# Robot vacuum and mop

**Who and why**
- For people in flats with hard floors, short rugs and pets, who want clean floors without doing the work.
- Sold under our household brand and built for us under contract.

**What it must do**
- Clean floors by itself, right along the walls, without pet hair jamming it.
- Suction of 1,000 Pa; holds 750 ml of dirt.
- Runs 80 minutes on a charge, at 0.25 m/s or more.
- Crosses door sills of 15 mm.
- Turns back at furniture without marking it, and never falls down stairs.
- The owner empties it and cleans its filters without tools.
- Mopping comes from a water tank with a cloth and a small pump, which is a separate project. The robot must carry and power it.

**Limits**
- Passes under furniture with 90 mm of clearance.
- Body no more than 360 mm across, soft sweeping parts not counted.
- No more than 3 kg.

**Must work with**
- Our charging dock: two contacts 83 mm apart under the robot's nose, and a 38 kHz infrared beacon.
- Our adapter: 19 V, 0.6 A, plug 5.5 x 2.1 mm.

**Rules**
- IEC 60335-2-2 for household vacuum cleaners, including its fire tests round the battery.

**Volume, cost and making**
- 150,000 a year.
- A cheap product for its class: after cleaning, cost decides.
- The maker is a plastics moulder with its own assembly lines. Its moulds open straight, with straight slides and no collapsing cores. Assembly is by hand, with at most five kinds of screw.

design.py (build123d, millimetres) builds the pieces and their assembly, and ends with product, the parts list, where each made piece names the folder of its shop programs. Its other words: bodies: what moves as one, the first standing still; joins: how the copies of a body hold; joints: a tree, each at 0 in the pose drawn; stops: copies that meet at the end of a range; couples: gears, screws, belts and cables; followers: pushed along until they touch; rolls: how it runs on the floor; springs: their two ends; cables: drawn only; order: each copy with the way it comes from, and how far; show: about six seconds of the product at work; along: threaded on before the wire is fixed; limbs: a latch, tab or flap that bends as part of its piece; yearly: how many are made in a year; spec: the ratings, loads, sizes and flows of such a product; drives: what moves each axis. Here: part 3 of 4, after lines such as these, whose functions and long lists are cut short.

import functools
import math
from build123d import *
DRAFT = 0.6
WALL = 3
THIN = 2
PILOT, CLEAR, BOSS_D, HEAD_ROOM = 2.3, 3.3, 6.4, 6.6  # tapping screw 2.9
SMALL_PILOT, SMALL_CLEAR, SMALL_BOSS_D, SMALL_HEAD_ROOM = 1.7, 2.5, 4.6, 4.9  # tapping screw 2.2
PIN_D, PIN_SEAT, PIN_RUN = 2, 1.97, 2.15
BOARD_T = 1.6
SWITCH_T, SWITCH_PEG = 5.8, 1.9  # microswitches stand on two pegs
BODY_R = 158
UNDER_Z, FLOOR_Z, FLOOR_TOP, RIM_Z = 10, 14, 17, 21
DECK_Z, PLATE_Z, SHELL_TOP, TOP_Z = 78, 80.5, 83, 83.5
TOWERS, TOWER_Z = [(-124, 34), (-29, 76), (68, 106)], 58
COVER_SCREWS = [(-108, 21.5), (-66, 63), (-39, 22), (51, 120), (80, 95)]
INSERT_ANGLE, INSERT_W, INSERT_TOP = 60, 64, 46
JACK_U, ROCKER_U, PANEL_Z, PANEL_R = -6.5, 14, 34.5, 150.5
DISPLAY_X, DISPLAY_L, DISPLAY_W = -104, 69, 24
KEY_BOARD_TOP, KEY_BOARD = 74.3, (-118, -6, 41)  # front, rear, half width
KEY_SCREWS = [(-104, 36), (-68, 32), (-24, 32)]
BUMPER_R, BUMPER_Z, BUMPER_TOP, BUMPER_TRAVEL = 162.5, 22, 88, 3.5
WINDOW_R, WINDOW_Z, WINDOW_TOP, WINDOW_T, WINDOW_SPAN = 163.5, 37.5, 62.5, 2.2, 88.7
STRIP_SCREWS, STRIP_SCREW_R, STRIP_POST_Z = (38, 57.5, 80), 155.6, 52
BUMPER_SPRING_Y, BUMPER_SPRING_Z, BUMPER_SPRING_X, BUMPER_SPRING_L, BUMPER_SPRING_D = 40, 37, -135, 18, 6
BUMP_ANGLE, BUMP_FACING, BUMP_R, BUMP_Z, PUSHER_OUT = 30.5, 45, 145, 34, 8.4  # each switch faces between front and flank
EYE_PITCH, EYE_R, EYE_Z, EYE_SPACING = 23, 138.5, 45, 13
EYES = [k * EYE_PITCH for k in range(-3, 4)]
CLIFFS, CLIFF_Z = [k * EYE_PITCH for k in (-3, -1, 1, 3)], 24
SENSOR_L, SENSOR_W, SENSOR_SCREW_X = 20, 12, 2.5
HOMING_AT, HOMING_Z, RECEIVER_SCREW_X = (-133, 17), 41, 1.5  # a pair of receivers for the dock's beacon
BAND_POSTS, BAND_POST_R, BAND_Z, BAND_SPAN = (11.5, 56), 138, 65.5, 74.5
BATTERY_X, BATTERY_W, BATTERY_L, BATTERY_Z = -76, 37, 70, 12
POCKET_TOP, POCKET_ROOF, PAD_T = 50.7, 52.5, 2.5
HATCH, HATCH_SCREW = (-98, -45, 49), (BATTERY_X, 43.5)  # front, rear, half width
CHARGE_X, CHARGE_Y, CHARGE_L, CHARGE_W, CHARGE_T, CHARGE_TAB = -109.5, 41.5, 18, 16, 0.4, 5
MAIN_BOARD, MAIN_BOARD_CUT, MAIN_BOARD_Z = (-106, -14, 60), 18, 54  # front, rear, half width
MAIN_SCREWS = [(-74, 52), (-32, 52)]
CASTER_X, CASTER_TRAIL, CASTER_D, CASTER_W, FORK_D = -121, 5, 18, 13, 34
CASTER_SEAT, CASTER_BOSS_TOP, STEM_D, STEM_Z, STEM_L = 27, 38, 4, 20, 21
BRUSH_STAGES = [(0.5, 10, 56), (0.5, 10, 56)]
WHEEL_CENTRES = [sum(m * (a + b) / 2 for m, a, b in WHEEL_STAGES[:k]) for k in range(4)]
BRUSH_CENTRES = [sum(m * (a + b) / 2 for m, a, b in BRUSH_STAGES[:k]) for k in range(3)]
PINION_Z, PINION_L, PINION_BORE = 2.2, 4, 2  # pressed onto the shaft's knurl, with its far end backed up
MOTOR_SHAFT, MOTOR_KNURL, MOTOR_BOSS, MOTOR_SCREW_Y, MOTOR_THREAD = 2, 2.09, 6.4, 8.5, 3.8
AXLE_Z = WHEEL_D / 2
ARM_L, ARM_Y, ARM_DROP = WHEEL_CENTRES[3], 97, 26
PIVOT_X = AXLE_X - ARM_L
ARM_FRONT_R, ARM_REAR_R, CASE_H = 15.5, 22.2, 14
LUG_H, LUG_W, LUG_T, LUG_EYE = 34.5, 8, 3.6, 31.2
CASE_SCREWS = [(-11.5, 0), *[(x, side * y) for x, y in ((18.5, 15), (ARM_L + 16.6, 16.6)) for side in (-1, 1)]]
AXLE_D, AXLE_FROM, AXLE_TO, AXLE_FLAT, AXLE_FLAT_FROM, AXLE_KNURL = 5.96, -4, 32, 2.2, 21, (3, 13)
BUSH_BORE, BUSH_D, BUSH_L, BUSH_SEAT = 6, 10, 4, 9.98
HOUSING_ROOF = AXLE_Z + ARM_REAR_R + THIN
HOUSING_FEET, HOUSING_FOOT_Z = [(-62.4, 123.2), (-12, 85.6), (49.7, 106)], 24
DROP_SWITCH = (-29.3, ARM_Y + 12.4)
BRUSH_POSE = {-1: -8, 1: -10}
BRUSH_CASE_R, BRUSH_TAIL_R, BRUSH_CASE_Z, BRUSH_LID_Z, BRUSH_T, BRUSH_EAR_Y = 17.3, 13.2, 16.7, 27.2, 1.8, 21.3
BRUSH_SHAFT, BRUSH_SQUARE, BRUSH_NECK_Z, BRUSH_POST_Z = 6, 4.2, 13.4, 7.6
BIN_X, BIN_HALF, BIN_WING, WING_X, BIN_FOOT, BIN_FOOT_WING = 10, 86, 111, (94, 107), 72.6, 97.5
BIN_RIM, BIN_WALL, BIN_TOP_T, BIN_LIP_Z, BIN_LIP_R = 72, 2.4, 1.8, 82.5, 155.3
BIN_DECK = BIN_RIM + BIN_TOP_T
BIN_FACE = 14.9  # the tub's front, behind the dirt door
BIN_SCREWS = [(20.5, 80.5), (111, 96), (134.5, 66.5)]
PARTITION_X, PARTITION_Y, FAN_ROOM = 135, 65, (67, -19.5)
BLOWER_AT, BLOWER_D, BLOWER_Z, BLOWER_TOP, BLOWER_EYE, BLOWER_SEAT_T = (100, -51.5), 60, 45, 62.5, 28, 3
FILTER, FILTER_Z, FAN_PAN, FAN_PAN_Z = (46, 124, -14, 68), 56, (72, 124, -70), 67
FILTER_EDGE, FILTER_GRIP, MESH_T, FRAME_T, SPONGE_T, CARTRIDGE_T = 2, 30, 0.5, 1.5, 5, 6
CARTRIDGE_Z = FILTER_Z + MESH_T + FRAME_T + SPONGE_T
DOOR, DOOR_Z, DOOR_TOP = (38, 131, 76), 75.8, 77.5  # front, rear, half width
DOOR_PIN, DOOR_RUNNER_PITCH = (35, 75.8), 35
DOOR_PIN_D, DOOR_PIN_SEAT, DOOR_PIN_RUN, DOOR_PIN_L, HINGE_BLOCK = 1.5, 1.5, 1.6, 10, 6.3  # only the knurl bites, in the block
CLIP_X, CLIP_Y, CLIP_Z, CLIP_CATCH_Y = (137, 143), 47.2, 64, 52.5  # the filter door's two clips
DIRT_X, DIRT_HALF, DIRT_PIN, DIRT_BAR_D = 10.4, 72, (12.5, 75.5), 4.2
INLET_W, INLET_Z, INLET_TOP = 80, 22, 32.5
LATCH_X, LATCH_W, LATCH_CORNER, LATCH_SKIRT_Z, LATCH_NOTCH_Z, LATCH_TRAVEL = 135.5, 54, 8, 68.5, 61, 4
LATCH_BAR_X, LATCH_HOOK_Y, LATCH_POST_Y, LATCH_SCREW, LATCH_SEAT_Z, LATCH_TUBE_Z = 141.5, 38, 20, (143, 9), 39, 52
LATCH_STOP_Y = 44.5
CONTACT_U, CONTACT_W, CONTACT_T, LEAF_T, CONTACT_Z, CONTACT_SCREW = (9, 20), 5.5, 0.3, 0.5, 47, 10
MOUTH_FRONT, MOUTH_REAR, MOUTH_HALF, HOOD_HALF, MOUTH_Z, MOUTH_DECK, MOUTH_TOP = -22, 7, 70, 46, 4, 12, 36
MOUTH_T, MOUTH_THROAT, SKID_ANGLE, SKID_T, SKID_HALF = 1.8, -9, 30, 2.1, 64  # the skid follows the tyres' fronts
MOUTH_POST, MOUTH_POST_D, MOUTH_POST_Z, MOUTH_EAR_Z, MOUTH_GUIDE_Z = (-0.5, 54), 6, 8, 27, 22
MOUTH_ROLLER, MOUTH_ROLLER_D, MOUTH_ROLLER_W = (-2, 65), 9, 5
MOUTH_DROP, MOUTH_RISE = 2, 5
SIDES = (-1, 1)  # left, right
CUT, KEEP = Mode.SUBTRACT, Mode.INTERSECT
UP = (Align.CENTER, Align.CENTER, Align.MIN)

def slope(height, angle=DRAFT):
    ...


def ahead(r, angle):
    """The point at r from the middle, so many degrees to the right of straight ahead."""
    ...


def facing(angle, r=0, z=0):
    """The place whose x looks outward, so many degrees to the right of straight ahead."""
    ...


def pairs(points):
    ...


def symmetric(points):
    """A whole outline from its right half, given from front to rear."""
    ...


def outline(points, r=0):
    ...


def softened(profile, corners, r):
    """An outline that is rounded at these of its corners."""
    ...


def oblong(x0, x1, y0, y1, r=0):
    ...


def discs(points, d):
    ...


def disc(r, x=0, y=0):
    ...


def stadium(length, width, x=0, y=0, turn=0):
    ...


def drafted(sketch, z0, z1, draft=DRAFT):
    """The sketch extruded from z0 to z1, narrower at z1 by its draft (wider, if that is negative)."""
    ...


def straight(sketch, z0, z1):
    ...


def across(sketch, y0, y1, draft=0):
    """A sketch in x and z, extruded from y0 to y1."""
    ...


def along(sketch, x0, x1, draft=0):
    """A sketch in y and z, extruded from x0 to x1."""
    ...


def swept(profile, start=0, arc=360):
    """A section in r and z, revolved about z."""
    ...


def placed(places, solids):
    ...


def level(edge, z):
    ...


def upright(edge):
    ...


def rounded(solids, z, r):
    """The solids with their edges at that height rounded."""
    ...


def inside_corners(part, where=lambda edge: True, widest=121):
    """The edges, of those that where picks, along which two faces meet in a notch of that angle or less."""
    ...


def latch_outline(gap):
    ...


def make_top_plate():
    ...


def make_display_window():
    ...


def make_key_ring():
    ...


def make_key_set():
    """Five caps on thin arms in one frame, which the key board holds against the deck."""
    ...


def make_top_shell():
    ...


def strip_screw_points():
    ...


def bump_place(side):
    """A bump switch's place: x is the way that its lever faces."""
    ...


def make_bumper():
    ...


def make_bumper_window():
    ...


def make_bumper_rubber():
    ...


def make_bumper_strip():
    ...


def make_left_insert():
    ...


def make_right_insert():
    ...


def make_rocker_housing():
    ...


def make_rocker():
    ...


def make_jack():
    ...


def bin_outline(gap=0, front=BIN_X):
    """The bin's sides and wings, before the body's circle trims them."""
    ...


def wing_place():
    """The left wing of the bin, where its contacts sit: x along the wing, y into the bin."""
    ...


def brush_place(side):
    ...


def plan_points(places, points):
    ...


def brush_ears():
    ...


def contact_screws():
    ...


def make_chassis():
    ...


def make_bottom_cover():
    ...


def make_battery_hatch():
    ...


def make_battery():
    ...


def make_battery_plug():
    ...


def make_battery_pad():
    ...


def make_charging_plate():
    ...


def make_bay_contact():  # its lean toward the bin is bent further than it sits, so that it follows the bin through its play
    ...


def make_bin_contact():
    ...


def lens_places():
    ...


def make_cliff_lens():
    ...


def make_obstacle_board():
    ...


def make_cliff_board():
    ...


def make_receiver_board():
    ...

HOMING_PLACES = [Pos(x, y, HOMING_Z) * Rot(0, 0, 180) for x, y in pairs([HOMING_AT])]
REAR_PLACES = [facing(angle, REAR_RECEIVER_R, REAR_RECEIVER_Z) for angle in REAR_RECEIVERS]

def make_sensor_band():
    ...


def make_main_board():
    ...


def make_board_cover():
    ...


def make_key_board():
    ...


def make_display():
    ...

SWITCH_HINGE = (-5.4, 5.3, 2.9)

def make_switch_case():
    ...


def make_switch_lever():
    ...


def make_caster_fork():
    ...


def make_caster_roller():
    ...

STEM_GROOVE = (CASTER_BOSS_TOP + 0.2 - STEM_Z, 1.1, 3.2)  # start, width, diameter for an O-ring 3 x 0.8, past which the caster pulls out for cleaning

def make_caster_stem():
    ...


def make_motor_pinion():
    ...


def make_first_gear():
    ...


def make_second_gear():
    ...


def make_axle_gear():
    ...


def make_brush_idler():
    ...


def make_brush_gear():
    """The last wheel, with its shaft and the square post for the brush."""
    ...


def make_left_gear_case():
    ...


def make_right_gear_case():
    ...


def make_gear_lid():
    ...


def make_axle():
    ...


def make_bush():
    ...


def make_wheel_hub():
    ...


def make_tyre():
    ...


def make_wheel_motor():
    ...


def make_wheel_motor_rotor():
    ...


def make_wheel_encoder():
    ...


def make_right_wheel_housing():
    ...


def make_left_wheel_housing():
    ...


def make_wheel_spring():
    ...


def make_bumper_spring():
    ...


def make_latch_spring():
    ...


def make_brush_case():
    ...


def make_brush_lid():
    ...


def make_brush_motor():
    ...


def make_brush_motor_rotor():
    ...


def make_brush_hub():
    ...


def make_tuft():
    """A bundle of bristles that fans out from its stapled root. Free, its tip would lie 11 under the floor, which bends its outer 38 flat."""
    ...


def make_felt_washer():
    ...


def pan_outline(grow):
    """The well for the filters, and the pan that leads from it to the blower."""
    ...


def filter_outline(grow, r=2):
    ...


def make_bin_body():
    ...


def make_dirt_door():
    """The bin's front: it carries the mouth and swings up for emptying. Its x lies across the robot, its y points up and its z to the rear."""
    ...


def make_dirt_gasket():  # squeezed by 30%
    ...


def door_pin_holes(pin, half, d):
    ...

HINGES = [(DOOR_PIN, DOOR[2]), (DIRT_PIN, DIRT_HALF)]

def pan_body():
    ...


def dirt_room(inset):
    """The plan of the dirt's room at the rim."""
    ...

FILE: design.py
def make_bin_top():
    plan, notch, root = bin_outline(0, BIN_FACE) & disc(BODY_R), LATCH_W / 2 + 0.4, 0.8
    with BuildPart() as top:
        add(straight(plan, BIN_RIM, BIN_DECK))
        add(drafted((bin_outline(0, BIN_FACE) - bin_outline(-1.6, BIN_FACE)) & disc(BIN_LIP_R + 0.5), BIN_DECK, DOOR_TOP))
        add(swept([(BIN_LIP_R, BIN_DECK), (BODY_R, BIN_DECK), (BODY_R - 0.1, BIN_LIP_Z - 1), (BODY_R - 1, BIN_LIP_Z), (BIN_LIP_R + 0.1, BIN_LIP_Z)], -50, 100) & drafted(bin_outline(), BIN_DECK, BIN_RIM + 15)[0])
        add(pan_body())
        fillet(inside_corners(top.part, lambda edge: level(edge, BIN_RIM) or level(edge, BIN_DECK)), root)
        # A lap all round the dirt's room takes a bead of sealant; it is deep where the pan crosses the partition
        lap = dirt_room(0.15) - dirt_room(1.35)
        add(straight(lap, BIN_RIM - 2, BIN_RIM))
        add(drafted(oblong(FAN_ROOM[0], FAN_PAN[1] + 6, FAN_ROOM[1] + 0.95, FAN_ROOM[1] + 2.15), BIN_RIM - 2, FAN_PAN_Z - 4))
        add(drafted(oblong(BIN_LIP_R - 3, 170, -notch, notch) - disc(BIN_LIP_R - 0.4), BIN_RIM - 1, BIN_RIM + 15, -DRAFT), mode=CUT)
        add(drafted((disc(BIN_LIP_R - 0.4) - disc(BIN_LIP_R - 2)) & oblong(0, 170, -notch - 2, notch + 2), BIN_RIM, LATCH_NOTCH_Z - 1))  # apron behind the button
        add(rounded(drafted(pan_outline(0), BIN_DECK, FAN_PAN_Z), FAN_PAN_Z, root) + rounded(drafted(filter_outline(0), BIN_DECK, FILTER_Z), FILTER_Z, root), mode=CUT)
        add(straight(filter_outline(-3.5), FILTER_Z - 3, FILTER_Z) + straight(disc(BLOWER_EYE / 2, *BLOWER_AT), FAN_PAN_Z - 3, FAN_PAN_Z), mode=CUT)
        for (x, z), half in HINGES:
            for side in SIDES:
                block = oblong(x - 2.3, x + 3, side * (half + 0.3), side * (half + HINGE_BLOCK))
                add(straight(block, BIN_RIM, BIN_DECK) + drafted(block, BIN_DECK, DECK_Z - 0.2))
            add(door_pin_holes((x, z), half, DOOR_PIN_SEAT), mode=CUT)
        add(straight(discs(pairs(BIN_SCREWS), CLEAR) + discs(pairs([LATCH_SCREW]), SMALL_BOSS_D + 1.2), BIN_RIM, BIN_DECK), mode=CUT)
        for side in SIDES:  # windows for the latch's hooks and the door's clips
            add(straight(oblong(LATCH_BAR_X - 4.9, LATCH_BAR_X - 0.2, side * (LATCH_HOOK_Y - 4.5), side * (LATCH_HOOK_Y + 4.5)), BIN_RIM, BIN_DECK), mode=CUT)
            add(straight(oblong(CLIP_X[0] - 0.6, CLIP_X[1] + 1.2, side * (CLIP_Y - 0.4), side * CLIP_CATCH_Y), BIN_RIM, BIN_DECK), mode=CUT)
    return top.part


def clip_body(side, section):
    """A section, outward from a clip's root and in z, as wide as the clip."""
    return along(outline([(side * (CLIP_Y + u), z) for u, z in section]), 100, 170)[0] & drafted(oblong(*CLIP_X, -90, 90), DOOR_TOP, CLIP_Z - 1, 3)[0]

def make_filter_door():
    front, rear, half = DOOR
    x0, x1, y0, y1 = FILTER
    pin_x, pin_z = DOOR_PIN
    leg, barb_z = CLIP_CATCH_Y - CLIP_Y - 0.1, BIN_RIM - 0.1
    loop = [(0, DOOR_TOP), (0.15, CLIP_Z + 1), (1.1, CLIP_Z), (3.1, CLIP_Z), (4.1, CLIP_Z + 1), (leg - 0.4, barb_z - 2.8), (leg + 0.7, barb_z - 0.4), (leg + 0.7, barb_z), (leg, barb_z),
            (leg - 0.06, DOOR_TOP), (leg - 1.2, DOOR_TOP), (leg - 1.26, barb_z), (2.95, CLIP_Z + 1.7), (2.5, CLIP_Z + 1.2), (1.8, CLIP_Z + 1.2), (1.35, CLIP_Z + 1.7), (1.2, DOOR_TOP)]
    with BuildPart() as door:
        add(straight(oblong(front, rear, -half, half, 3), DOOR_Z, DOOR_TOP))
        for side in SIDES:  # knuckles
            add(across(disc(DOOR_PIN_RUN / 2 + 1.05, pin_x, pin_z) + oblong(pin_x, front + 3, DOOR_Z, DOOR_TOP), side * (half - 8), side * half))
        add(door_pin_holes(DOOR_PIN, half, DOOR_PIN_RUN), mode=CUT)
        for side in SIDES:  # sprung clips, pinched toward each other to open
            arm = [(rear - 1, CLIP_Y - 4.2), (CLIP_X[1], CLIP_Y - 4.2), (CLIP_X[1], CLIP_Y + 1.1), (CLIP_X[0] - 1, CLIP_Y + 1.1), (rear - 1, CLIP_Y + 8)]
            add(straight(outline([(x, side * y) for x, y in arm]), DOOR_Z, DOOR_TOP))
            add(clip_body(side, loop))
        add(straight(filter_outline(-2) - filter_outline(-3.2), DOOR_TOP - 0.4, DOOR_TOP), mode=CUT)
        for k in range(-2, 3):  # runners by which the deck holds the door on its gasket
            add(straight(oblong(front + 3, rear - 2, k * DOOR_RUNNER_PITCH - 1.75, k * DOOR_RUNNER_PITCH + 1.75, 1.5), DOOR_TOP - 0.4, DECK_Z - 0.1))
        for x in (x0 + FILTER_EDGE + 1, x1 - FILTER_EDGE - 1):  # ribs along the air's way hold the cartridge down by its rim
            for y in (y0 + 16, y1 - 16):
                add(drafted(oblong(x - 0.7, x + 0.7, y - 6, y + 6), DOOR_Z, CARTRIDGE_Z + CARTRIDGE_T))
    return door.part


def make_door_gasket():
    with BuildPart() as gasket:
        add(straight(pan_outline(3.8) - pan_outline(0.8), 0, 2.8))
    return gasket.part


def grip_outline(thick, grow=0):
    """The fin by which a filter is lifted out; it stands along the air's way."""
    x0, x1, y0, y1 = FILTER
    return Pos((x0 + x1) / 2, (y0 + y1) / 2) * oblong(-thick / 2, thick / 2, -FILTER_GRIP / 2 - grow, FILTER_GRIP / 2 + grow, 0.3 * thick)


def make_filter_frame():
    x0, x1, y0, y1 = FILTER
    x, y = (x0 + x1) / 2, (y0 + y1) / 2
    with BuildPart() as frame:
        add(straight(filter_outline(-0.8), 0, FRAME_T))
        for xs in ((x0 + 4, x - 2), (x + 2, x1 - 4)):
            for ys in ((y0 + 4, y - 1), (y + 1, y1 - 4)):
                add(straight(oblong(*xs, *ys, 1.5), 0, FRAME_T), mode=CUT)
        add(drafted(grip_outline(1.4), FRAME_T, FRAME_T + SPONGE_T - 0.2))
    return frame.part


def make_filter_mesh():
    with BuildPart() as mesh:
        add(straight(filter_outline(-1), 0, MESH_T))
    return mesh.part


def make_filter_sponge():
    with BuildPart() as sponge:
        add(straight(filter_outline(-0.5) - grip_outline(3, 0.8), 0, SPONGE_T))
    return sponge.part


def make_fine_filter():
    x0, x1, y0, y1 = FILTER
    pleats, rim = 14, FILTER_EDGE + 1.6
    pitch = (x1 - x0 - 2 * rim) / (2 * pleats)
    zigzag = [(x0 + rim + k * pitch, 0.4 + 4.4 * (k % 2)) for k in range(2 * pleats + 1)]
    with BuildPart() as cartridge:
        add(straight(filter_outline(-FILTER_EDGE) - filter_outline(-FILTER_EDGE - 2), 0, CARTRIDGE_T))
        add(straight(oblong((x0 + x1) / 2 - 1, (x0 + x1) / 2 + 1, y0 + rim, y1 - rim), 0, CARTRIDGE_T) + straight(grip_outline(1.6), CARTRIDGE_T, DOOR_Z - CARTRIDGE_Z - 0.4))
        add(across(outline(zigzag + [(x, z + 0.8) for x, z in zigzag[::-1]]), y0 + rim, y1 - rim))
    return cartridge.part


def make_filter_seal():  # round the cartridge, squeezed by a third in its well
    with BuildPart() as seal:
        add(straight(filter_outline(0.7, 2.8) - filter_outline(-FILTER_EDGE), 0, 3))
    return seal.part


def make_blower_housing():
    r, high = BLOWER_D / 2, BLOWER_TOP - BLOWER_Z
    with BuildPart() as housing:
        add(straight(disc(r) + oblong(0, r + 4, 6, r - 2), 0, high))
        add(straight(disc(r - 1.5) + oblong(0, r + 4, 7.5, r - 3.5), 1.5, high - 1.5), mode=CUT)
        add(straight(disc(BLOWER_EYE / 2), high - 2, high), mode=CUT)
        add(straight(disc(16), -17, 0))  # motor and its driver
        add(straight(disc(1.52), -15, 2), mode=CUT)
    return housing.part


def make_blower_impeller():  # seen from above it turns clockwise, toward the housing's outlet, and its blades lean back
    r, high = BLOWER_D / 2 - 6, BLOWER_TOP - BLOWER_Z
    with BuildPart() as impeller:
        add(straight(disc(1.5), -14, 3) + straight(disc(r), 2.5, 3.7) + drafted(disc(5), 3.7, 9, 25))
        add(placed([Rot(0, 0, 40 * k) * Pos(12, 0) * Rot(0, 0, 48) for k in range(9)], straight(oblong(0, 13.5, -0.4, 0.4), 3.7, high - 3.5)))
        add(straight(disc(r) - disc(BLOWER_EYE / 2 - 1), high - 3.5, high - 2.5))
    return impeller.part


def make_blower_seat():
    with BuildPart() as seat:
        add(straight(disc(24) - disc(15.5), 0, BLOWER_SEAT_T))
    return seat.part


def make_blower_seal():
    with BuildPart() as seal:
        add(straight(disc(BLOWER_EYE / 2 + 5) - disc(BLOWER_EYE / 2), 0, 4))
    return seal.part


def make_inlet_flap():
    with BuildPart() as flap:
        add(straight(oblong(-INLET_W / 2 - 2, INLET_W / 2 + 2, 0, 20, 1.5), 0, 0.5))
    return flap.part


def make_latch_button():
    under, rim_z = TOP_Z - THIN, BIN_DECK + LATCH_TRAVEL + 0.3
    plan = latch_outline(0) & disc(BODY_R)
    with BuildPart() as button:
        add(straight(plan, under, TOP_Z))
        chamfer(button.edges().group_by(Axis.Z)[-1], 0.6)
        add(drafted(plan - (latch_outline(-1.6) & disc(BODY_R - 2.2)), under, rim_z))
        add(drafted(plan - disc(BODY_R - 2.2), under, LATCH_SKIRT_Z))
        add(drafted(discs(pairs([LATCH_SCREW]), SMALL_BOSS_D), BIN_RIM, under, -DRAFT))
        add(drafted(discs(pairs([LATCH_SCREW]), SMALL_PILOT), BIN_RIM, under), mode=CUT)
        for k in range(5):  # grip ribs that form an arrow
            add(straight(oblong(144 + 1.8 * k, 145 + 1.8 * k, 1.45 * k - 7, 7 - 1.45 * k), TOP_Z, TOP_Z + 0.3))
    return button.part


def make_latch_bar():
    """Its long tubes are slotted across: pressed off centre, it rocks onto the near stop and levers the far hook down."""
    under, tubes = BIN_RIM - THIN, pairs([(LATCH_BAR_X, LATCH_POST_Y)])
    x0, x1, tip = LATCH_BAR_X - 4.6, LATCH_BAR_X - 0.5, PLATE_Z - 0.5
    with BuildPart() as bar:
        add(straight(oblong(LATCH_BAR_X - 5, LATCH_BAR_X + 5, -LATCH_STOP_Y - 1, LATCH_STOP_Y + 1, 2), under, BIN_RIM))
        add(drafted(oblong(LATCH_BAR_X - 5, LATCH_BAR_X - 3.5, 2 - LATCH_STOP_Y, LATCH_STOP_Y - 2), under, under - 7))
        for y in (-LATCH_HOOK_Y, LATCH_HOOK_Y):  # hooks, with a lead-in of 25 degrees toward the front
            add(drafted(oblong(x0, x1, y - 4, y + 4), BIN_RIM, tip)[0] & across(outline([(x0, 0), (x0, tip - slope(x1 - 0.7 - x0, 25)), (x1 - 0.7, tip), (x1, tip), (x1, 0)]), -90, 90)[0])
        for x, y in tubes:
            add(drafted(stadium(9.6, 8.6, x, y, 90), under, LATCH_TUBE_Z))
            add(drafted(stadium(6.3, 5.3, x, y, 90), BIN_RIM, LATCH_TUBE_Z, -DRAFT), mode=CUT)
        add(straight(discs(pairs([LATCH_SCREW]), SMALL_CLEAR), under, BIN_RIM), mode=CUT)
    return bar.part


# Suction mouth


def skid_z(x):
    """The height of the ramp that lifts the mouth over rugs and sills."""
    return MOUTH_Z + 0.5 + slope(MOUTH_THROAT + MOUTH_T - x, SKID_ANGLE)


def under_skid(lift=0):
    return across(outline([(-40, -10), (-40, skid_z(-40) + lift), (10, skid_z(10) + lift), (10, -10)]), -90, 90)[0]


def wedge(inset=0):
    """The mouth seen from the side."""
    nose = skid_z(MOUTH_FRONT) + SKID_T - 1.4 * inset
    return across(outline([(MOUTH_FRONT, 0), (MOUTH_FRONT, nose), (-1 + 0.4 * inset, MOUTH_TOP - inset), (20, MOUTH_TOP - inset), (20, 0)]), -90, 90)[0]


def hood_solid(inset=0):
    corners = symmetric([(MOUTH_THROAT + inset, HOOD_HALF - inset), (MOUTH_REAR - inset, HOOD_HALF - inset)])
    plan = softened(corners, [(x, y) for x, y in corners if inset or x > MOUTH_THROAT], 2.5 - inset / 2)  # in front, the outside runs on into the cheeks
    return drafted(plan, MOUTH_Z, MOUTH_TOP)[0] & wedge(inset)


def tray_outline():
    return outline(symmetric([(MOUTH_FRONT + 0.2, SKID_HALF), (MOUTH_FRONT + 5.5, MOUTH_HALF), (MOUTH_REAR - 0.5, MOUTH_HALF)]), 1)


def mouth_body():
    """Hood, tray and skid, solid down to the tray's lower edge."""
    plan = drafted(tray_outline(), MOUTH_Z - 1.5, MOUTH_TOP)[0]
    return hood_solid() + (plan & drafted(oblong(MOUTH_THROAT - slope(MOUTH_Z), 20, -90, 90), 0, MOUTH_DECK)[0]) + (plan & under_skid(SKID_T))


def roller_pin_holes():
    """They go through both walls, so that a pin can be driven out."""
    return [hole for side in SIDES for hole in across(disc(PIN_SEAT / 2, MOUTH_ROLLER[0], MOUTH_ROLLER_D / 2), side * (MOUTH_ROLLER[1] - 5.1), side * 90)]


def make_mouth():
    guides, (roller_x, roller_y) = pairs([MOUTH_POST]), MOUTH_ROLLER
    with BuildPart() as mouth:
        add(mouth_body())
        add(straight(oblong(-30, 30, -HOOD_HALF - 1, HOOD_HALF + 1), 0, MOUTH_Z), mode=CUT)
        for y in (k * (HOOD_HALF - MOUTH_T / 2) / 3 for k in (-3, -1, 1, 3)):  # cheeks and ribs between skid and hood
            add(drafted(oblong(MOUTH_FRONT + 1, MOUTH_THROAT + 2.6, y - MOUTH_T / 2, y + MOUTH_T / 2), MOUTH_Z, MOUTH_TOP)[0] & wedge())
        add(under_skid(), mode=CUT)
        add(hood_solid(MOUTH_T), mode=CUT)
        add(drafted(discs(guides, 10.2), MOUTH_DECK, MOUTH_GUIDE_Z))
        fillet(inside_corners(mouth.part, lambda edge: edge.length > 5 and (edge @ 0.5).Z > MOUTH_Z + 1 and (not upright(edge) or abs((edge @ 0.5).Y) < HOOD_HALF - 1), 150), MOUTH_T / 2)
        for side in SIDES:  # pockets for the washer and the roller
            pockets = oblong(MOUTH_THROAT + MOUTH_T, MOUTH_REAR - 2.3, side * HOOD_HALF, side * (roller_y - 5), 0.9) + oblong(roller_x - 5.2, roller_x + 5.2, side * (roller_y - 3), side * (roller_y + 3), 0.9)
            add(rounded(drafted(pockets, MOUTH_Z - 1.5, MOUTH_DECK - 2), MOUTH_DECK - 2, 0.6), mode=CUT)
        add(drafted(discs(guides, MOUTH_POST_D + 0.6), MOUTH_DECK - 2, MOUTH_GUIDE_Z, -DRAFT), mode=CUT)
        add(along(oblong(-INLET_W / 2, INLET_W / 2, INLET_Z - 2.5, INLET_TOP - 0.5, 2), MOUTH_REAR - 3, 20), mode=CUT)
        add(roller_pin_holes(), mode=CUT)
    return mouth.part


def make_mouth_roller():
    with BuildPart() as roller:
        r, half = MOUTH_ROLLER_D / 2, MOUTH_ROLLER_W / 2
        add(swept([(PIN_RUN / 2, -half), (r - 0.6, -half), (r - 0.05, 0.6 - half), (r, 0), (r - 0.05, half - 0.6), (r - 0.6, half), (PIN_RUN / 2, half)]))
    return roller.part


def make_mouth_seal():  # a felt wiper without squeeze, so that the mouth's own weight can lower it
    with BuildPart() as seal:
        add(straight(oblong(-INLET_W / 2 - 4, INLET_W / 2 + 4, INLET_Z - 6.5, MOUTH_TOP, 3) - oblong(-INLET_W / 2, INLET_W / 2, INLET_Z - 2.5, INLET_TOP - 0.5, 2), 0, 3.5))
    return seal.part


def make_mouth_blade():
    with BuildPart() as blade:
        add(straight(oblong(2.5 - HOOD_HALF, HOOD_HALF - 2.5, 0.5, MOUTH_DECK, 0.5), 0, 1.5))
    return blade.part


# Standard parts


def pan_screw(d, length, head_d, head_h, tip):
    with BuildPart() as screw:
        add(swept([(0, -length), (0.1 * d if tip > 1 else 0.38 * d, -length), (d / 2, tip - length), (d / 2, 0), (head_d / 2, 0), (head_d / 2, 0.5 * head_h), (0.32 * head_d, head_h), (0, head_h)]))
        add(straight(oblong(-0.45 * d, 0.45 * d, -0.1 * d, 0.1 * d) + oblong(-0.1 * d, 0.1 * d, -0.45 * d, 0.45 * d), 0.4 * head_h, head_h), mode=CUT)
    return screw.part


def make_screw():
    return pan_screw(2.9, 9.5, 5.5, 2.4, 2.3)


def make_small_screw():
    return pan_screw(2.2, 6.5, 4.2, 1.8, 1.76)


def make_motor_screw():
    return pan_screw(2.5, 5, 5, 2.1, 0.3)


def make_wheel_screw():
    return pan_screw(3, 6, 5.6, 2.4, 0.36)


def dowel(d, length):
    with BuildPart() as pin:
        Cylinder(d / 2, length, align=UP)
        chamfer(pin.edges().filter_by(GeomType.CIRCLE), d / 10)
    return pin.part


def make_gear_pin():
    return dowel(PIN_D, 16)


def make_idler_pin():
    return dowel(PIN_D, 12)


def make_caster_pin():
    return dowel(PIN_D, 18)


def make_roller_pin():
    return dowel(PIN_D, 10)


def make_door_pin():
    return dowel(DOOR_PIN_D, DOOR_PIN_L)


def make_stem_ring():
    with BuildPart() as ring:
        Torus(1.9, 0.4)
    return ring.part


def make_mouth_washer():
    with BuildPart() as washer:
        add(straight(disc(4.5) - disc(1.6), 0, 0.8))
    return washer.part



FLIP = Rot(180, 0, 0)
CLIFF_PLACES = [facing(angle, EYE_R) for angle in CLIFFS]
EYE_PLACES = [facing(angle, EYE_R, EYE_Z) for angle in EYES]
ARMS = [Plane((PIVOT_X, side * ARM_Y, AXLE_Z), (1, 0, 0), (0, side, 0)).location for side in SIDES]
AXLES = [arm * Pos(ARM_L, 0) for arm in ARMS]
BRUSH_DRIVES = [brush_place(side) for side in SIDES]
BRUSHES = [brush_place(side) * Rot(0, 0, BRUSH_POSE[side] * 360 / BRUSH_STAGES[1][2]) for side in SIDES]
BRUSH_MOTORS = [drive * Pos(BRUSH_CENTRES[2], 0, BRUSH_LID_Z + BRUSH_T) * FLIP for drive in BRUSH_DRIVES]
INSERTS = [Rot(0, 0, side * INSERT_ANGLE) * Plane.YZ.location for side in SIDES]
ROCKER = INSERTS[1] * Pos(ROCKER_U, PANEL_Z, PANEL_R) * Rot(0, 0, 180)
JACK = INSERTS[1] * Pos(JACK_U, PANEL_Z, PANEL_R)
CONTACTS = [wing_place() * Pos(u, 0) * Rot(0, 0, 90) for u in CONTACT_U]
SWITCH_TURNS = [Pos(0, 0, SWITCH_T) * Rot(0, 0, -90) * Rot(0, 180, 0), Rot(0, 0, -90)]  # the left one lies on its other face
BUMP_SWITCHES = [bump_place(side) * Pos(0, 0, BUMP_Z) * turn for side, turn in zip(SIDES, SWITCH_TURNS)]
DROP_SWITCHES = [Pos(DROP_SWITCH[0], side * DROP_SWITCH[1], HOUSING_ROOF) * Rot(0, 0, 180) * turn for side, turn in zip(SIDES, SWITCH_TURNS[::-1])]
PLUG_X = BATTERY_X + BATTERY_W / 2 + 4.6
LEVER_FREE, LEVER_TRAVEL = 12.5, 11
BLOWER = Pos(*BLOWER_AT, BLOWER_Z)
UPRIGHT = Plane.YZ.location
FLAP = Pos(DIRT_X + BIN_WALL, 0, INLET_Z) * UPRIGHT
MOUTH_BACK = Pos(MOUTH_REAR + slope(MOUTH_Z), 0) * Rot(0, -DRAFT, 0) * UPRIGHT
ALONG_X, ALONG_Y = Rot(0, 90, 0), Rot(-90, 0, 0)
WHEEL_SPRING_Z = AXLE_Z + LUG_EYE


def down(points, z):
    return [Pos(x, y, z) for x, y in points]


def upward(points, z):
    return [Pos(x, y, z) * FLIP for x, y in points]


SCREWS = {
    "brush drives": down(plan_points(BRUSH_DRIVES, brush_ears()), BRUSH_LID_Z + BRUSH_T),
    "housings": down(pairs(HOUSING_FEET), HOUSING_FOOT_Z + WALL),
    "contacts": down(contact_screws(), CONTACT_Z + LEAF_T),
    "main board": down(pairs(MAIN_SCREWS), MAIN_BOARD_Z + BOARD_T + 1.3),
    "band": down(pairs([ahead(BAND_POST_R, angle) for angle in BAND_POSTS]), BAND_Z + THIN),
    "shell": upward(pairs(TOWERS), TOWER_Z - THIN),
    "cover": upward(pairs(COVER_SCREWS), FLOOR_Z - 1.5),
    "hatch": upward(pairs([HATCH_SCREW]), FLOOR_Z - 1.5),
    "bin": down(pairs(BIN_SCREWS), BIN_DECK),
    "mouth": upward(pairs([MOUTH_POST]), MOUTH_POST_Z - 0.8),
}
SMALL_SCREWS = {
    "cliff": [place * Pos(SENSOR_SCREW_X, 0, CLIFF_Z + BOARD_T) for place in CLIFF_PLACES],
    "eyes": [place * Pos(SENSOR_SCREW_X, 0) * FLIP for place in EYE_PLACES],
    "homing": [place * Pos(RECEIVER_SCREW_X, 0) * FLIP for place in HOMING_PLACES],
    "rear receivers": [place * Pos(RECEIVER_SCREW_X, 0, BOARD_T) for place in REAR_PLACES],
    "left lid": [ARMS[0] * place for place in down(CASE_SCREWS, CASE_H + THIN)],
    "right lid": [ARMS[1] * place for place in down(CASE_SCREWS, CASE_H + THIN)],
    "key board": upward(pairs(KEY_SCREWS), KEY_BOARD_TOP - BOARD_T),
    "strip": upward(strip_screw_points(), STRIP_POST_Z - 1.5),
    "latch": upward(pairs([LATCH_SCREW]), BIN_RIM - THIN),
    "left brush": [BRUSHES[0] * Pos(0, 0, BRUSH_POST_Z - 1.5) * FLIP],
    "right brush": [BRUSHES[1] * Pos(0, 0, BRUSH_POST_Z - 1.5) * FLIP],
}
MOTOR_FACES = [(arm, THIN) for arm in ARMS] + [(motor, BRUSH_T) for motor in BRUSH_MOTORS]


def copies(places, piece):
    return [piece.moved(place) for place in places]


if __name__ == "__main__":
    assembly = Compound(children=[
        make_chassis(),  # Chassis-1
        make_bottom_cover(),  # Bottom cover-1
        make_battery_hatch(),  # Battery hatch-1
        make_top_shell(),  # Top shell-1
        make_top_plate(),  # Top plate-1
        make_display_window(),  # Display window-1
        make_key_ring(),  # Key ring-1
        make_key_set(),  # Key set-1
        Pos(0, 0, KEY_BOARD_TOP - BOARD_T) * make_key_board(),  # Key board-1
        Pos(DISPLAY_X, 0, KEY_BOARD_TOP) * make_display(),  # Display-1
        Pos(0, 0, MAIN_BOARD_Z) * make_main_board(),  # Main board-1
        make_board_cover(),  # Board cover-1
        Pos(BATTERY_X, 0, BATTERY_Z) * make_battery(),  # Battery-1
        Pos(PLUG_X, 0, BATTERY_Z) * make_battery_plug(),  # Battery plug-1
        Pos(BATTERY_X, 0, POCKET_TOP - PAD_T) * make_battery_pad(),  # Battery pad-1
        *copies([place * Rot(0, 0, 90) for place in down(pairs([(CHARGE_X, CHARGE_Y)]), UNDER_Z)], make_charging_plate()),  # Charging plate
        INSERTS[0] * make_left_insert(),  # Left insert-1
        INSERTS[1] * make_right_insert(),  # Right insert-1
        ROCKER * make_rocker_housing(),  # Power switch-1
        ROCKER * make_rocker(),  # Power switch rocker-1
        JACK * make_jack(),  # Charging jack-1
        *copies([place * Pos(0, 0, CONTACT_Z) for place in CONTACTS], make_bay_contact()),  # Bay contact
        make_sensor_band(),  # Sensor band-1
        *copies(EYE_PLACES, make_obstacle_board()),  # Obstacle board
        *copies(HOMING_PLACES + REAR_PLACES, make_receiver_board()),  # Receiver board
        *copies([place * Pos(0, 0, CLIFF_Z + BOARD_T) * FLIP for place in CLIFF_PLACES], make_cliff_board()),  # Cliff board
        *copies([place * Pos(0, 0, FLOOR_Z) for place in lens_places()], make_cliff_lens()),  # Cliff lens
        make_bumper(),  # Bumper-1
        make_bumper_window(),  # Bumper window-1
        make_bumper_rubber(),  # Bumper rubber-1
        make_bumper_strip(),  # Bumper strip-1
        *copies([Pos(BUMPER_SPRING_X - BUMPER_SPRING_L, side * BUMPER_SPRING_Y, BUMPER_SPRING_Z) * ALONG_X for side in SIDES], make_bumper_spring()),  # Bumper spring
        *copies(BUMP_SWITCHES + DROP_SWITCHES, make_switch_case()),  # Microswitch
        *copies([place * Pos(SWITCH_HINGE) * Rot(0, 0, LEVER_FREE) for place in BUMP_SWITCHES + DROP_SWITCHES], make_switch_lever()),  # Microswitch lever
        Pos(CASTER_X, 0) * make_caster_fork(),  # Caster fork-1
        Pos(CASTER_X, 0, STEM_Z) * make_caster_stem(),  # Caster stem-1
        Pos(CASTER_X, 0, STEM_Z + STEM_GROOVE[0] + 0.4) * make_stem_ring(),  # Stem ring-1
        Pos(CASTER_X + CASTER_TRAIL, 0, CASTER_D / 2) * ALONG_Y * make_caster_roller(),  # Caster roller-1
        Pos(CASTER_X + CASTER_TRAIL, -9, CASTER_D / 2) * ALONG_Y * make_caster_pin(),  # Caster pin-1
        make_left_wheel_housing(),  # Left wheel housing-1
        make_right_wheel_housing(),  # Right wheel housing-1
        ARMS[0] * make_left_gear_case(),  # Left gear case-1
        ARMS[1] * make_right_gear_case(),  # Right gear case-1
        *copies(ARMS, make_gear_lid()),  # Gear lid
        *copies(ARMS, make_wheel_motor()),  # Wheel motor
        *copies(ARMS, make_wheel_motor_rotor()),  # Wheel motor rotor
        *copies(ARMS, make_wheel_encoder()),  # Wheel encoder
        *copies([arm * Pos(0, 0, PINION_Z) for arm in ARMS] + [motor * Pos(0, 0, PINION_Z) for motor in BRUSH_MOTORS], make_motor_pinion()),  # Motor pinion
        *copies([arm * Pos(WHEEL_CENTRES[1], 0) for arm in ARMS], make_first_gear()),  # First gear
        *copies([arm * Pos(WHEEL_CENTRES[2], 0) for arm in ARMS], make_second_gear()),  # Second gear
        *copies([arm * Pos(u, 0) for arm in ARMS for u in WHEEL_CENTRES[1:3]], make_gear_pin()),  # Gear pin
        *copies(AXLES, make_axle_gear()),  # Axle gear
        *copies(AXLES, make_axle()),  # Axle
        *copies([axle * Pos(0, 0, z) for axle in AXLES for z in (THIN - BUSH_L, CASE_H)], make_bush()),  # Bush
        *copies(AXLES, make_wheel_hub()),  # Wheel hub
        *copies(AXLES, make_tyre()),  # Tyre
        *copies([axle * Pos(0, 0, AXLE_TO + 1.5) for axle in AXLES], make_wheel_screw()),  # Wheel screw
        *copies([Pos(PIVOT_X + LUG_W / 2, side * (ARM_Y + LUG_T / 2), WHEEL_SPRING_Z) * ALONG_X for side in SIDES], make_wheel_spring()),  # Wheel spring
        *copies(BRUSH_DRIVES, make_brush_case()),  # Brush case
        *copies(BRUSH_DRIVES, make_brush_lid()),  # Brush lid
        *copies(BRUSH_MOTORS, make_brush_motor()),  # Brush motor
        *copies(BRUSH_MOTORS, make_brush_motor_rotor()),  # Brush motor rotor
        *copies([drive * Pos(BRUSH_CENTRES[1], 0) for drive in BRUSH_DRIVES], make_brush_idler()),  # Brush idler
        *copies([drive * Pos(BRUSH_CENTRES[1], 0, BRUSH_CASE_Z) for drive in BRUSH_DRIVES], make_idler_pin()),  # Idler pin
        *copies(BRUSHES, make_brush_gear()),  # Brush gear
        *copies(BRUSHES, make_brush_hub()),  # Brush hub
        *copies([brush * Rot(0, 0, 120 * k) for brush in BRUSHES for k in range(3)], make_tuft()),  # Bristle tuft
        *copies([brush * Pos(0, 0, BRUSH_NECK_Z - 1.1) for brush in BRUSHES], make_felt_washer()),  # Felt washer
        make_bin_body(),  # Bin body-1
        make_bin_top(),  # Bin top-1
        make_filter_door(),  # Filter door-1
        UPRIGHT * make_dirt_door(),  # Dirt door-1
        Pos(BIN_FACE - 3, 0) * UPRIGHT * make_dirt_gasket(),  # Dirt gasket-1
        *copies([Pos(x, side * (half + HINGE_BLOCK), z) * Rot(side * 90, 0, 0) for (x, z), half in HINGES for side in SIDES], make_door_pin()),  # Door pin
        Pos(0, 0, BIN_DECK) * make_door_gasket(),  # Door gasket-1
        Pos(0, 0, FILTER_Z + MESH_T) * make_filter_frame(),  # Filter frame-1
        Pos(0, 0, FILTER_Z) * make_filter_mesh(),  # Filter mesh-1
        Pos(0, 0, CARTRIDGE_Z - SPONGE_T) * make_filter_sponge(),  # Filter sponge-1
        Pos(0, 0, CARTRIDGE_Z) * make_fine_filter(),  # Fine filter-1
        Pos(0, 0, CARTRIDGE_Z + 0.5) * make_filter_seal(),  # Filter seal-1
        BLOWER * make_blower_housing(),  # Blower-1
        BLOWER * make_blower_impeller(),  # Blower impeller-1
        BLOWER * Pos(0, 0, -BLOWER_SEAT_T) * make_blower_seat(),  # Blower seat-1
        Pos(*BLOWER_AT, BLOWER_TOP) * make_blower_seal(),  # Blower seal-1
        *copies([place * Pos(0, 0, BIN_RIM - 0.1) for place in CONTACTS], make_bin_contact()),  # Bin contact
        FLAP * make_inlet_flap(),  # Inlet flap-1
        make_latch_button(),  # Latch button-1
        make_latch_bar(),  # Latch bar-1
        *copies(down(pairs([(LATCH_BAR_X, LATCH_POST_Y)]), LATCH_SEAT_Z), make_latch_spring()),  # Latch spring
        make_mouth(),  # Suction mouth-1
        MOUTH_BACK * make_mouth_seal(),  # Mouth seal-1
        MOUTH_BACK * make_mouth_blade(),  # Mouth blade-1
        *copies([place * ALONG_Y for place in down(pairs([MOUTH_ROLLER]), MOUTH_ROLLER_D / 2)], make_mouth_roller()),  # Mouth roller
        *copies([Pos(MOUTH_ROLLER[0], side * MOUTH_HALF, MOUTH_ROLLER_D / 2) * Rot(side * 90, 0, 0) for side in SIDES], make_roller_pin()),  # Roller pin
        *copies(down(pairs([MOUTH_POST]), MOUTH_POST_Z - 0.8), make_mouth_washer()),  # Mouth washer
        *copies([place for places in SCREWS.values() for place in places], make_screw()),  # Screw
        *copies([place for places in SMALL_SCREWS.values() for place in places], make_small_screw()),  # Small screw
        *copies([face * Pos(0, side * MOTOR_SCREW_Y, thick) for face, thick in MOTOR_FACES for side in SIDES], make_motor_screw()),  # Motor screw
    ])


def named(piece, *numbers):
    return [f"{piece}-{number}" for number in numbers]

def screws(use):
    """The names of the screws that serve there."""
    piece, table = ("Screw", SCREWS) if use in SCREWS else ("Small screw", SMALL_SCREWS)
    uses = [name for name, places in table.items() for _ in places]
    return named(piece, *[k + 1 for k, name in enumerate(uses) if name == use])


def at(place, x=0, y=0, z=0):
    return [round(v, 3) for v in (place * Pos(x, y, z)).position]


def way(place, x=0, y=0, z=0):
    return [round(b - a, 4) for a, b in zip(place.position, (place * Pos(x, y, z)).position)]


def made(name, material, finish, **more):
    return {name: {"folder": name.lower().replace(" ", "_"), "material": material, "finish": finish, **more}}


def put(names, come=None, travel=40):
    return {"put": [names] if isinstance(names, str) else names, **({"from": list(come), "travel": travel} if come else {})}


def hinge(name, on, point, axis, **more):
    return {"name": name, "type": "hinge", "on": on, "moves": name, "at": list(point), "axis": list(axis), **more}


def slide(name, on, point, axis, span, **more):
    return {**hinge(name, on, point, axis, range=span, **more), "type": "slide"}


ABOVE, BELOW, FRONT, REAR = (0, 0, 1), (0, 0, -1), (-1, 0, 0), (1, 0, 0)
HANDS = [(1, "left", -1), (2, "right", 1)]
BLACK, WHITE, SMOKED, SILVER = "#1b1b1d plastic", "#ececf2 plastic", "#48484c plastic", "#c4c4c2 paint"
WHEEL_MOTOR = "brushed DC motor 370, 12 V, 5600 rpm, 3 mN m, with knurled shaft, Hall encoder and suppression capacitors"
BRUSH_MOTOR = "brushed DC motor 500, 12 V, 5600 rpm, 2 mN m, with knurled shaft and suppression capacitors"
BLOWER_UNIT = "brushless DC blower motor 14.4 V 18 W, 15000 rpm, 1000 Pa, with driver and ball bearings"
MICROSWITCH = "miniature snap-action lever switch 12.8 x 5.8, 30 V 0.1 A"
ROCKER_SWITCH = "miniature snap-in rocker switch, 1-pole, 24 V 3 A"
MOTOR_THREADS = [{"male": False, "d": 2.5, "pitch": 0.45, "from": [0, y, 0], "to": [0, y, -MOTOR_THREAD]} for y in (-MOTOR_SCREW_Y, MOTOR_SCREW_Y)]

PIECES = {
    **made("Chassis", "PC-ABS V0", BLACK), **made("Bottom cover", "ABS", BLACK), **made("Battery hatch", "PC-ABS V0", BLACK),
    **made("Top shell", "ABS", WHITE), **made("Top plate", "acrylic", "#f1f3f2 plastic"), **made("Display window", "PC", "#17171a plastic"),
    **made("Key ring", "ABS", "chrome"), **made("Key set", "ABS", SILVER), **made("Key board", "FR4", "green"),
    **made("Main board", "FR4", "green"), **made("Board cover", "PP", "clear"), **made("Battery pad", "foam", "black foam"),
    **made("Charging plate", "brass C260", "nickel", set=True), **made("Left insert", "PC", BLACK), **made("Right insert", "PC", BLACK),  # the inserts' black passes infrared
    **made("Bay contact", "phosphor bronze", "nickel", flexible=True), **made("Bin contact", "brass C260", "nickel"),
    **made("Sensor band", "ABS", BLACK), **made("Obstacle board", "FR4", "green"), **made("Cliff board", "FR4", "green"), **made("Cliff lens", "PC", "clear"),
    **made("Receiver board", "FR4", "green"),
    **made("Bumper", "ABS", WHITE), **made("Bumper window", "PC", "#1d1a1a plastic"), **made("Bumper rubber", "rubber EPDM", "black rubber"),
    **made("Bumper strip", "ABS", BLACK), **made("Bumper spring", "spring steel", "steel"),
    **made("Caster fork", "acetal (POM)", BLACK), **made("Caster stem", "cold-heading steel C10C", "zinc steel"), **made("Caster roller", "PA6", BLACK),
    **made("Left wheel housing", "ABS", BLACK), **made("Right wheel housing", "ABS", BLACK),
    **made("Left gear case", "ABS", BLACK), **made("Right gear case", "ABS", BLACK), **made("Gear lid", "ABS", BLACK),
    **made("Motor pinion", "brass C360", "brass"), **made("First gear", "acetal (POM)", "white plastic"), **made("Second gear", "PA6", "#e8e0c8 plastic"),
    **made("Axle gear", "acetal (POM)", "white plastic"), **made("Wheel hub", "ABS", BLACK), **made("Tyre", "TPE", "#6f7275 rubber"),
    **made("Axle", "free-cutting steel 11SMnPb30", "nickel", threads=[{"male": False, "d": 3, "pitch": 0.5, "from": [0, 0, AXLE_TO], "to": [0, 0, AXLE_TO - 6.5]}]),
    **made("Wheel spring", "spring steel", "steel"), **made("Brush case", "acetal (POM)", BLACK), **made("Brush lid", "acetal (POM)", BLACK),
    **made("Brush idler", "acetal (POM)", "white plastic"), **made("Brush gear", "PA6", "#e8e0c8 plastic"),
    **made("Brush hub", "TPU", BLACK), **made("Felt washer", "felt", "grey felt"),
    **made("Bin body", "PC", SMOKED), **made("Bin top", "PC", SMOKED), **made("Filter door", "PC", SMOKED), **made("Door gasket", "foam", "grey foam"),
    **made("Dirt door", "PC", SMOKED), **made("Dirt gasket", "foam", "grey foam"),
    **made("Filter frame", "PP", "#5d8fd0 plastic"), **made("Filter mesh", "fabric", "white fabric"), **made("Filter sponge", "foam", "black foam"), **made("Filter seal", "foam", "grey foam"),
    **made("Blower seat", "rubber EPDM", "black rubber"), **made("Blower seal", "foam", "grey foam"), **made("Inlet flap", "rubber EPDM", "black rubber"),
    **made("Latch button", "ABS", SILVER), **made("Latch bar", "acetal (POM)", "#4a9be0 plastic"), **made("Latch spring", "spring steel", "steel"),
    **made("Suction mouth", "ABS", SMOKED), **made("Mouth seal", "felt", "grey felt"), **made("Mouth blade", "rubber EPDM", "black rubber"),
    **made("Mouth roller", "acetal (POM)", "white plastic"),
    "Battery": {"bought": "lithium-ion battery pack 4S 18650, 14.4 V 3.4 Ah, with protection board and thermistor", "material": "plastic", "finish": "#2a62c8 plastic", "grams": 200},
    "Battery plug": {"bought": "latching wire-to-wire connector pair, 3-way, 3.0 pitch, 7 A", "material": "PA6", "finish": "black plastic", "grams": 2},
    "Display": {"bought": "segment LCD module, 4 digits and icons, with driver and blue backlight, 56 x 21", "material": "glass", "finish": "#1c2a66 plastic", "grams": 12},
    "Power switch": {"bought": ROCKER_SWITCH, "material": "PA6", "finish": "black plastic", "grams": 1.6},
    "Power switch rocker": {"bought": ROCKER_SWITCH, "material": "PA6", "finish": "black plastic", "grams": 0.3},
    "Charging jack": {"bought": "DC barrel socket 5.5 x 2.1, snap-in, 24 V 1 A", "material": "PA6", "finish": "black plastic", "grams": 2},
    "Microswitch": {"bought": MICROSWITCH, "material": "pbt", "finish": "black plastic", "grams": 0.5},
    "Microswitch lever": {"bought": MICROSWITCH, "material": "stainless steel 301", "finish": "stainless steel", "grams": 0.1},
    "Wheel motor": {"bought": WHEEL_MOTOR, "material": "steel", "finish": "zinc steel", "grams": 36, "threads": MOTOR_THREADS},
    "Wheel motor rotor": {"bought": WHEEL_MOTOR, "material": "steel", "finish": "blackened steel", "grams": 20},
    "Wheel encoder": {"bought": WHEEL_MOTOR, "material": "FR4", "finish": "green plastic", "grams": 2},
    "Brush motor": {"bought": BRUSH_MOTOR, "material": "steel", "finish": "zinc steel", "grams": 32, "threads": MOTOR_THREADS},
    "Brush motor rotor": {"bought": BRUSH_MOTOR, "material": "steel", "finish": "steel", "grams": 15},
    "Blower": {"bought": BLOWER_UNIT, "material": "PBT-GF30", "finish": "black plastic", "grams": 75},
    "Blower impeller": {"bought": BLOWER_UNIT, "material": "PBT-GF30", "finish": "#5d8fd0 plastic", "grams": 25},
    "Fine filter": {"bought": "pleated E11 filter cartridge 74 x 78 x 6, with pull tab", "material": "paper", "finish": "white paper", "grams": 12},
    "Bristle tuft": {"bought": "tuft of nylon filament 0.2, 69 long, with staple", "material": "PA6", "finish": "black plastic", "grams": 0.5, "flexible": True},
    "Bush": {"bought": "sintered bronze bush 6 x 10 x 4", "material": "sintered bronze SINT-A50, oil-soaked", "finish": "bronze, brass-coloured", "grams": 1.33},
    "Mouth washer": {"bought": "large or penny washer ISO7093 M3, 9 x 0.8, zinc steel", "material": "steel", "finish": "zinc steel", "grams": 0.35},
    "Screw": {"bought": "TAPPING 2.9x9.5"}, "Small screw": {"bought": "TAPPING 2.2x6.5"},
    "Motor screw": {"bought": "ISO7045 M2.5x5"}, "Wheel screw": {"bought": "ISO7045 M3x6"},  # both with a dry nylon locking patch
    "Stem ring": {"bought": "ORING 3x0.8"}, "Gear pin": {"bought": "ISO2338 2x16"}, "Idler pin": {"bought": "ISO2338 2x12"},
    **{name: {"bought": f"knurled hinge pin {size}", "material": "steel", "finish": "zinc steel", "grams": grams}
       for name, size, grams in (("Caster pin", "2 x 18", 0.44), ("Roller pin", "2 x 10", 0.24), ("Door pin", "1.5 x 10", 0.14))},  # their knurls, 0.1 over size, are not drawn
}

BODIES = {
    "frame": ["Chassis-1"],
    "bumper": ["Bumper-1", "Bumper window-1", "Bumper rubber-1", "Bumper strip-1", *screws("strip")],
    "caster": ["Caster fork-1", "Caster stem-1", "Stem ring-1", "Caster pin-1"],
    "caster roller": ["Caster roller-1"],
    "rocker": ["Power switch rocker-1"],
    "bin": ["Bin body-1", "Bin top-1", "Door gasket-1", "Filter frame-1", "Filter mesh-1", "Filter sponge-1", "Fine filter-1", "Filter seal-1", "Blower-1", "Blower seat-1", "Blower seal-1", "Dirt gasket-1",
            *named("Bin contact", 1, 2), *named("Latch spring", 1, 2), *named("Door pin", 1, 2, 3, 4), *screws("bin")],
    "dirt door": ["Dirt door-1", "Inlet flap-1", *named("Mouth washer", 1, 2), *screws("mouth")],
    "blower": ["Blower impeller-1"],
    "latch": ["Latch button-1", "Latch bar-1", *screws("latch")],
    "door": ["Filter door-1"],
    "mouth": ["Suction mouth-1", "Mouth seal-1", "Mouth blade-1", *named("Roller pin", 1, 2)],
}
JOINS = [
    ["Top plate-1", "Top shell-1", "glue"], ["Display window-1", "Top shell-1", "glue"], ["Key ring-1", "Top shell-1", "glue"], ["Display-1", "Key board-1", "solder"],  # the display by five pins that are not drawn
    ["Battery pad-1", "Chassis-1", "glue"], ["Battery plug-1", "Battery hatch-1", "rests"], ["Power switch-1", "Right insert-1", "snap"], ["Charging jack-1", "Right insert-1", "snap"],
    ["Bumper window-1", "Bumper-1", "glue"], ["Bumper rubber-1", "Bumper-1", "glue"],
    ["Caster stem-1", "Caster fork-1", "press"], ["Caster pin-1", "Caster fork-1", "press"],
    ["Door gasket-1", "Bin top-1", "glue"], ["Filter mesh-1", "Filter frame-1", "weld"], ["Fine filter-1", "Filter sponge-1", "rests"], ["Filter seal-1", "Fine filter-1", "glue"],
    ["Blower seat-1", "Bin body-1", "glue"], ["Blower-1", "Blower seat-1", "press"], ["Blower seal-1", "Blower-1", "glue"], ["Inlet flap-1", "Dirt door-1", "glue"],
    ["Bin top-1", "Bin body-1", "glue"], ["Dirt gasket-1", "Bin body-1", "glue"], *[[pin, "Bin top-1", "press"] for pin in named("Door pin", 1, 2, 3, 4)],
    ["Mouth seal-1", "Suction mouth-1", "glue"], ["Mouth blade-1", "Suction mouth-1", "glue"],
    *[[lens, "Chassis-1", "glue"] for lens in named("Cliff lens", *range(1, 9))],
]
BIN_OUT, CLIP_TURN, TONGUE_TURN = 235, 7.5, 5
JOINTS = [
    slide("bumper", "frame", (-BUMPER_R, 0, WINDOW_Z), REAR, [0, BUMPER_TRAVEL]),  # it also floats 1.75 to either side and yaws on its pegs, and then closes the near switch alone
    hinge("caster", "frame", (CASTER_X, 0, CASTER_SEAT), ABOVE),
    hinge("caster roller", "caster", (CASTER_X + CASTER_TRAIL, 0, CASTER_D / 2), (0, -1, 0)),
    hinge("rocker", "frame", at(ROCKER, z=0.75), way(ROCKER, y=1), range=[0, 22], holds_by=["Power switch rocker-1", "Power switch-1"]),
    slide("bin", "frame", (BIN_X, 0, RIM_Z), REAR, [0, BIN_OUT], comes_out=True, after={"latch": LATCH_TRAVEL}),
    hinge("blower", "bin", at(BLOWER), BELOW),
    slide("latch", "bin", (LATCH_BAR_X, 0, BIN_RIM), BELOW, [0, LATCH_TRAVEL]),
    hinge("door", "bin", (DOOR_PIN[0], 0, DOOR_PIN[1]), (0, -1, 0), range=[0, 168], after={"latch": LATCH_TRAVEL, "bin": BIN_OUT, "left clip": CLIP_TURN, "right clip": CLIP_TURN}, holds_by="hand"),
    hinge("dirt door", "bin", (DIRT_PIN[0], 0, DIRT_PIN[1]), (0, 1, 0), range=[0, 189], after={"latch": LATCH_TRAVEL, "bin": BIN_OUT, "tongue": TONGUE_TURN}, holds_by="hand"),
    slide("mouth", "dirt door", (MOUTH_POST[0], 0, MOUTH_GUIDE_Z), ABOVE, [-MOUTH_DROP, MOUTH_RISE], holds_by="load", lifted=True),  # its weight keeps its rollers on the floor
]
STOPS = [
    {"joint": "bumper", "at": 0, "between": ["Bumper strip-1", "Chassis-1"]}, {"joint": "bumper", "at": BUMPER_TRAVEL, "between": ["Bumper strip-1", "Chassis-1"]},
    {"joint": "latch", "at": 0, "between": ["Latch bar-1", "Bin top-1"]}, {"joint": "latch", "at": LATCH_TRAVEL, "between": ["Latch bar-1", "Bin body-1"]},
    {"joint": "mouth", "at": -MOUTH_DROP, "between": ["Suction mouth-1", "Mouth washer-1"]}, {"joint": "mouth", "at": MOUTH_RISE, "between": ["Suction mouth-1", "Dirt door-1"]},
]
COUPLES, FOLLOWERS, SPRINGS, DRIVES = [], [], [], []
MODULE_STEPS = []
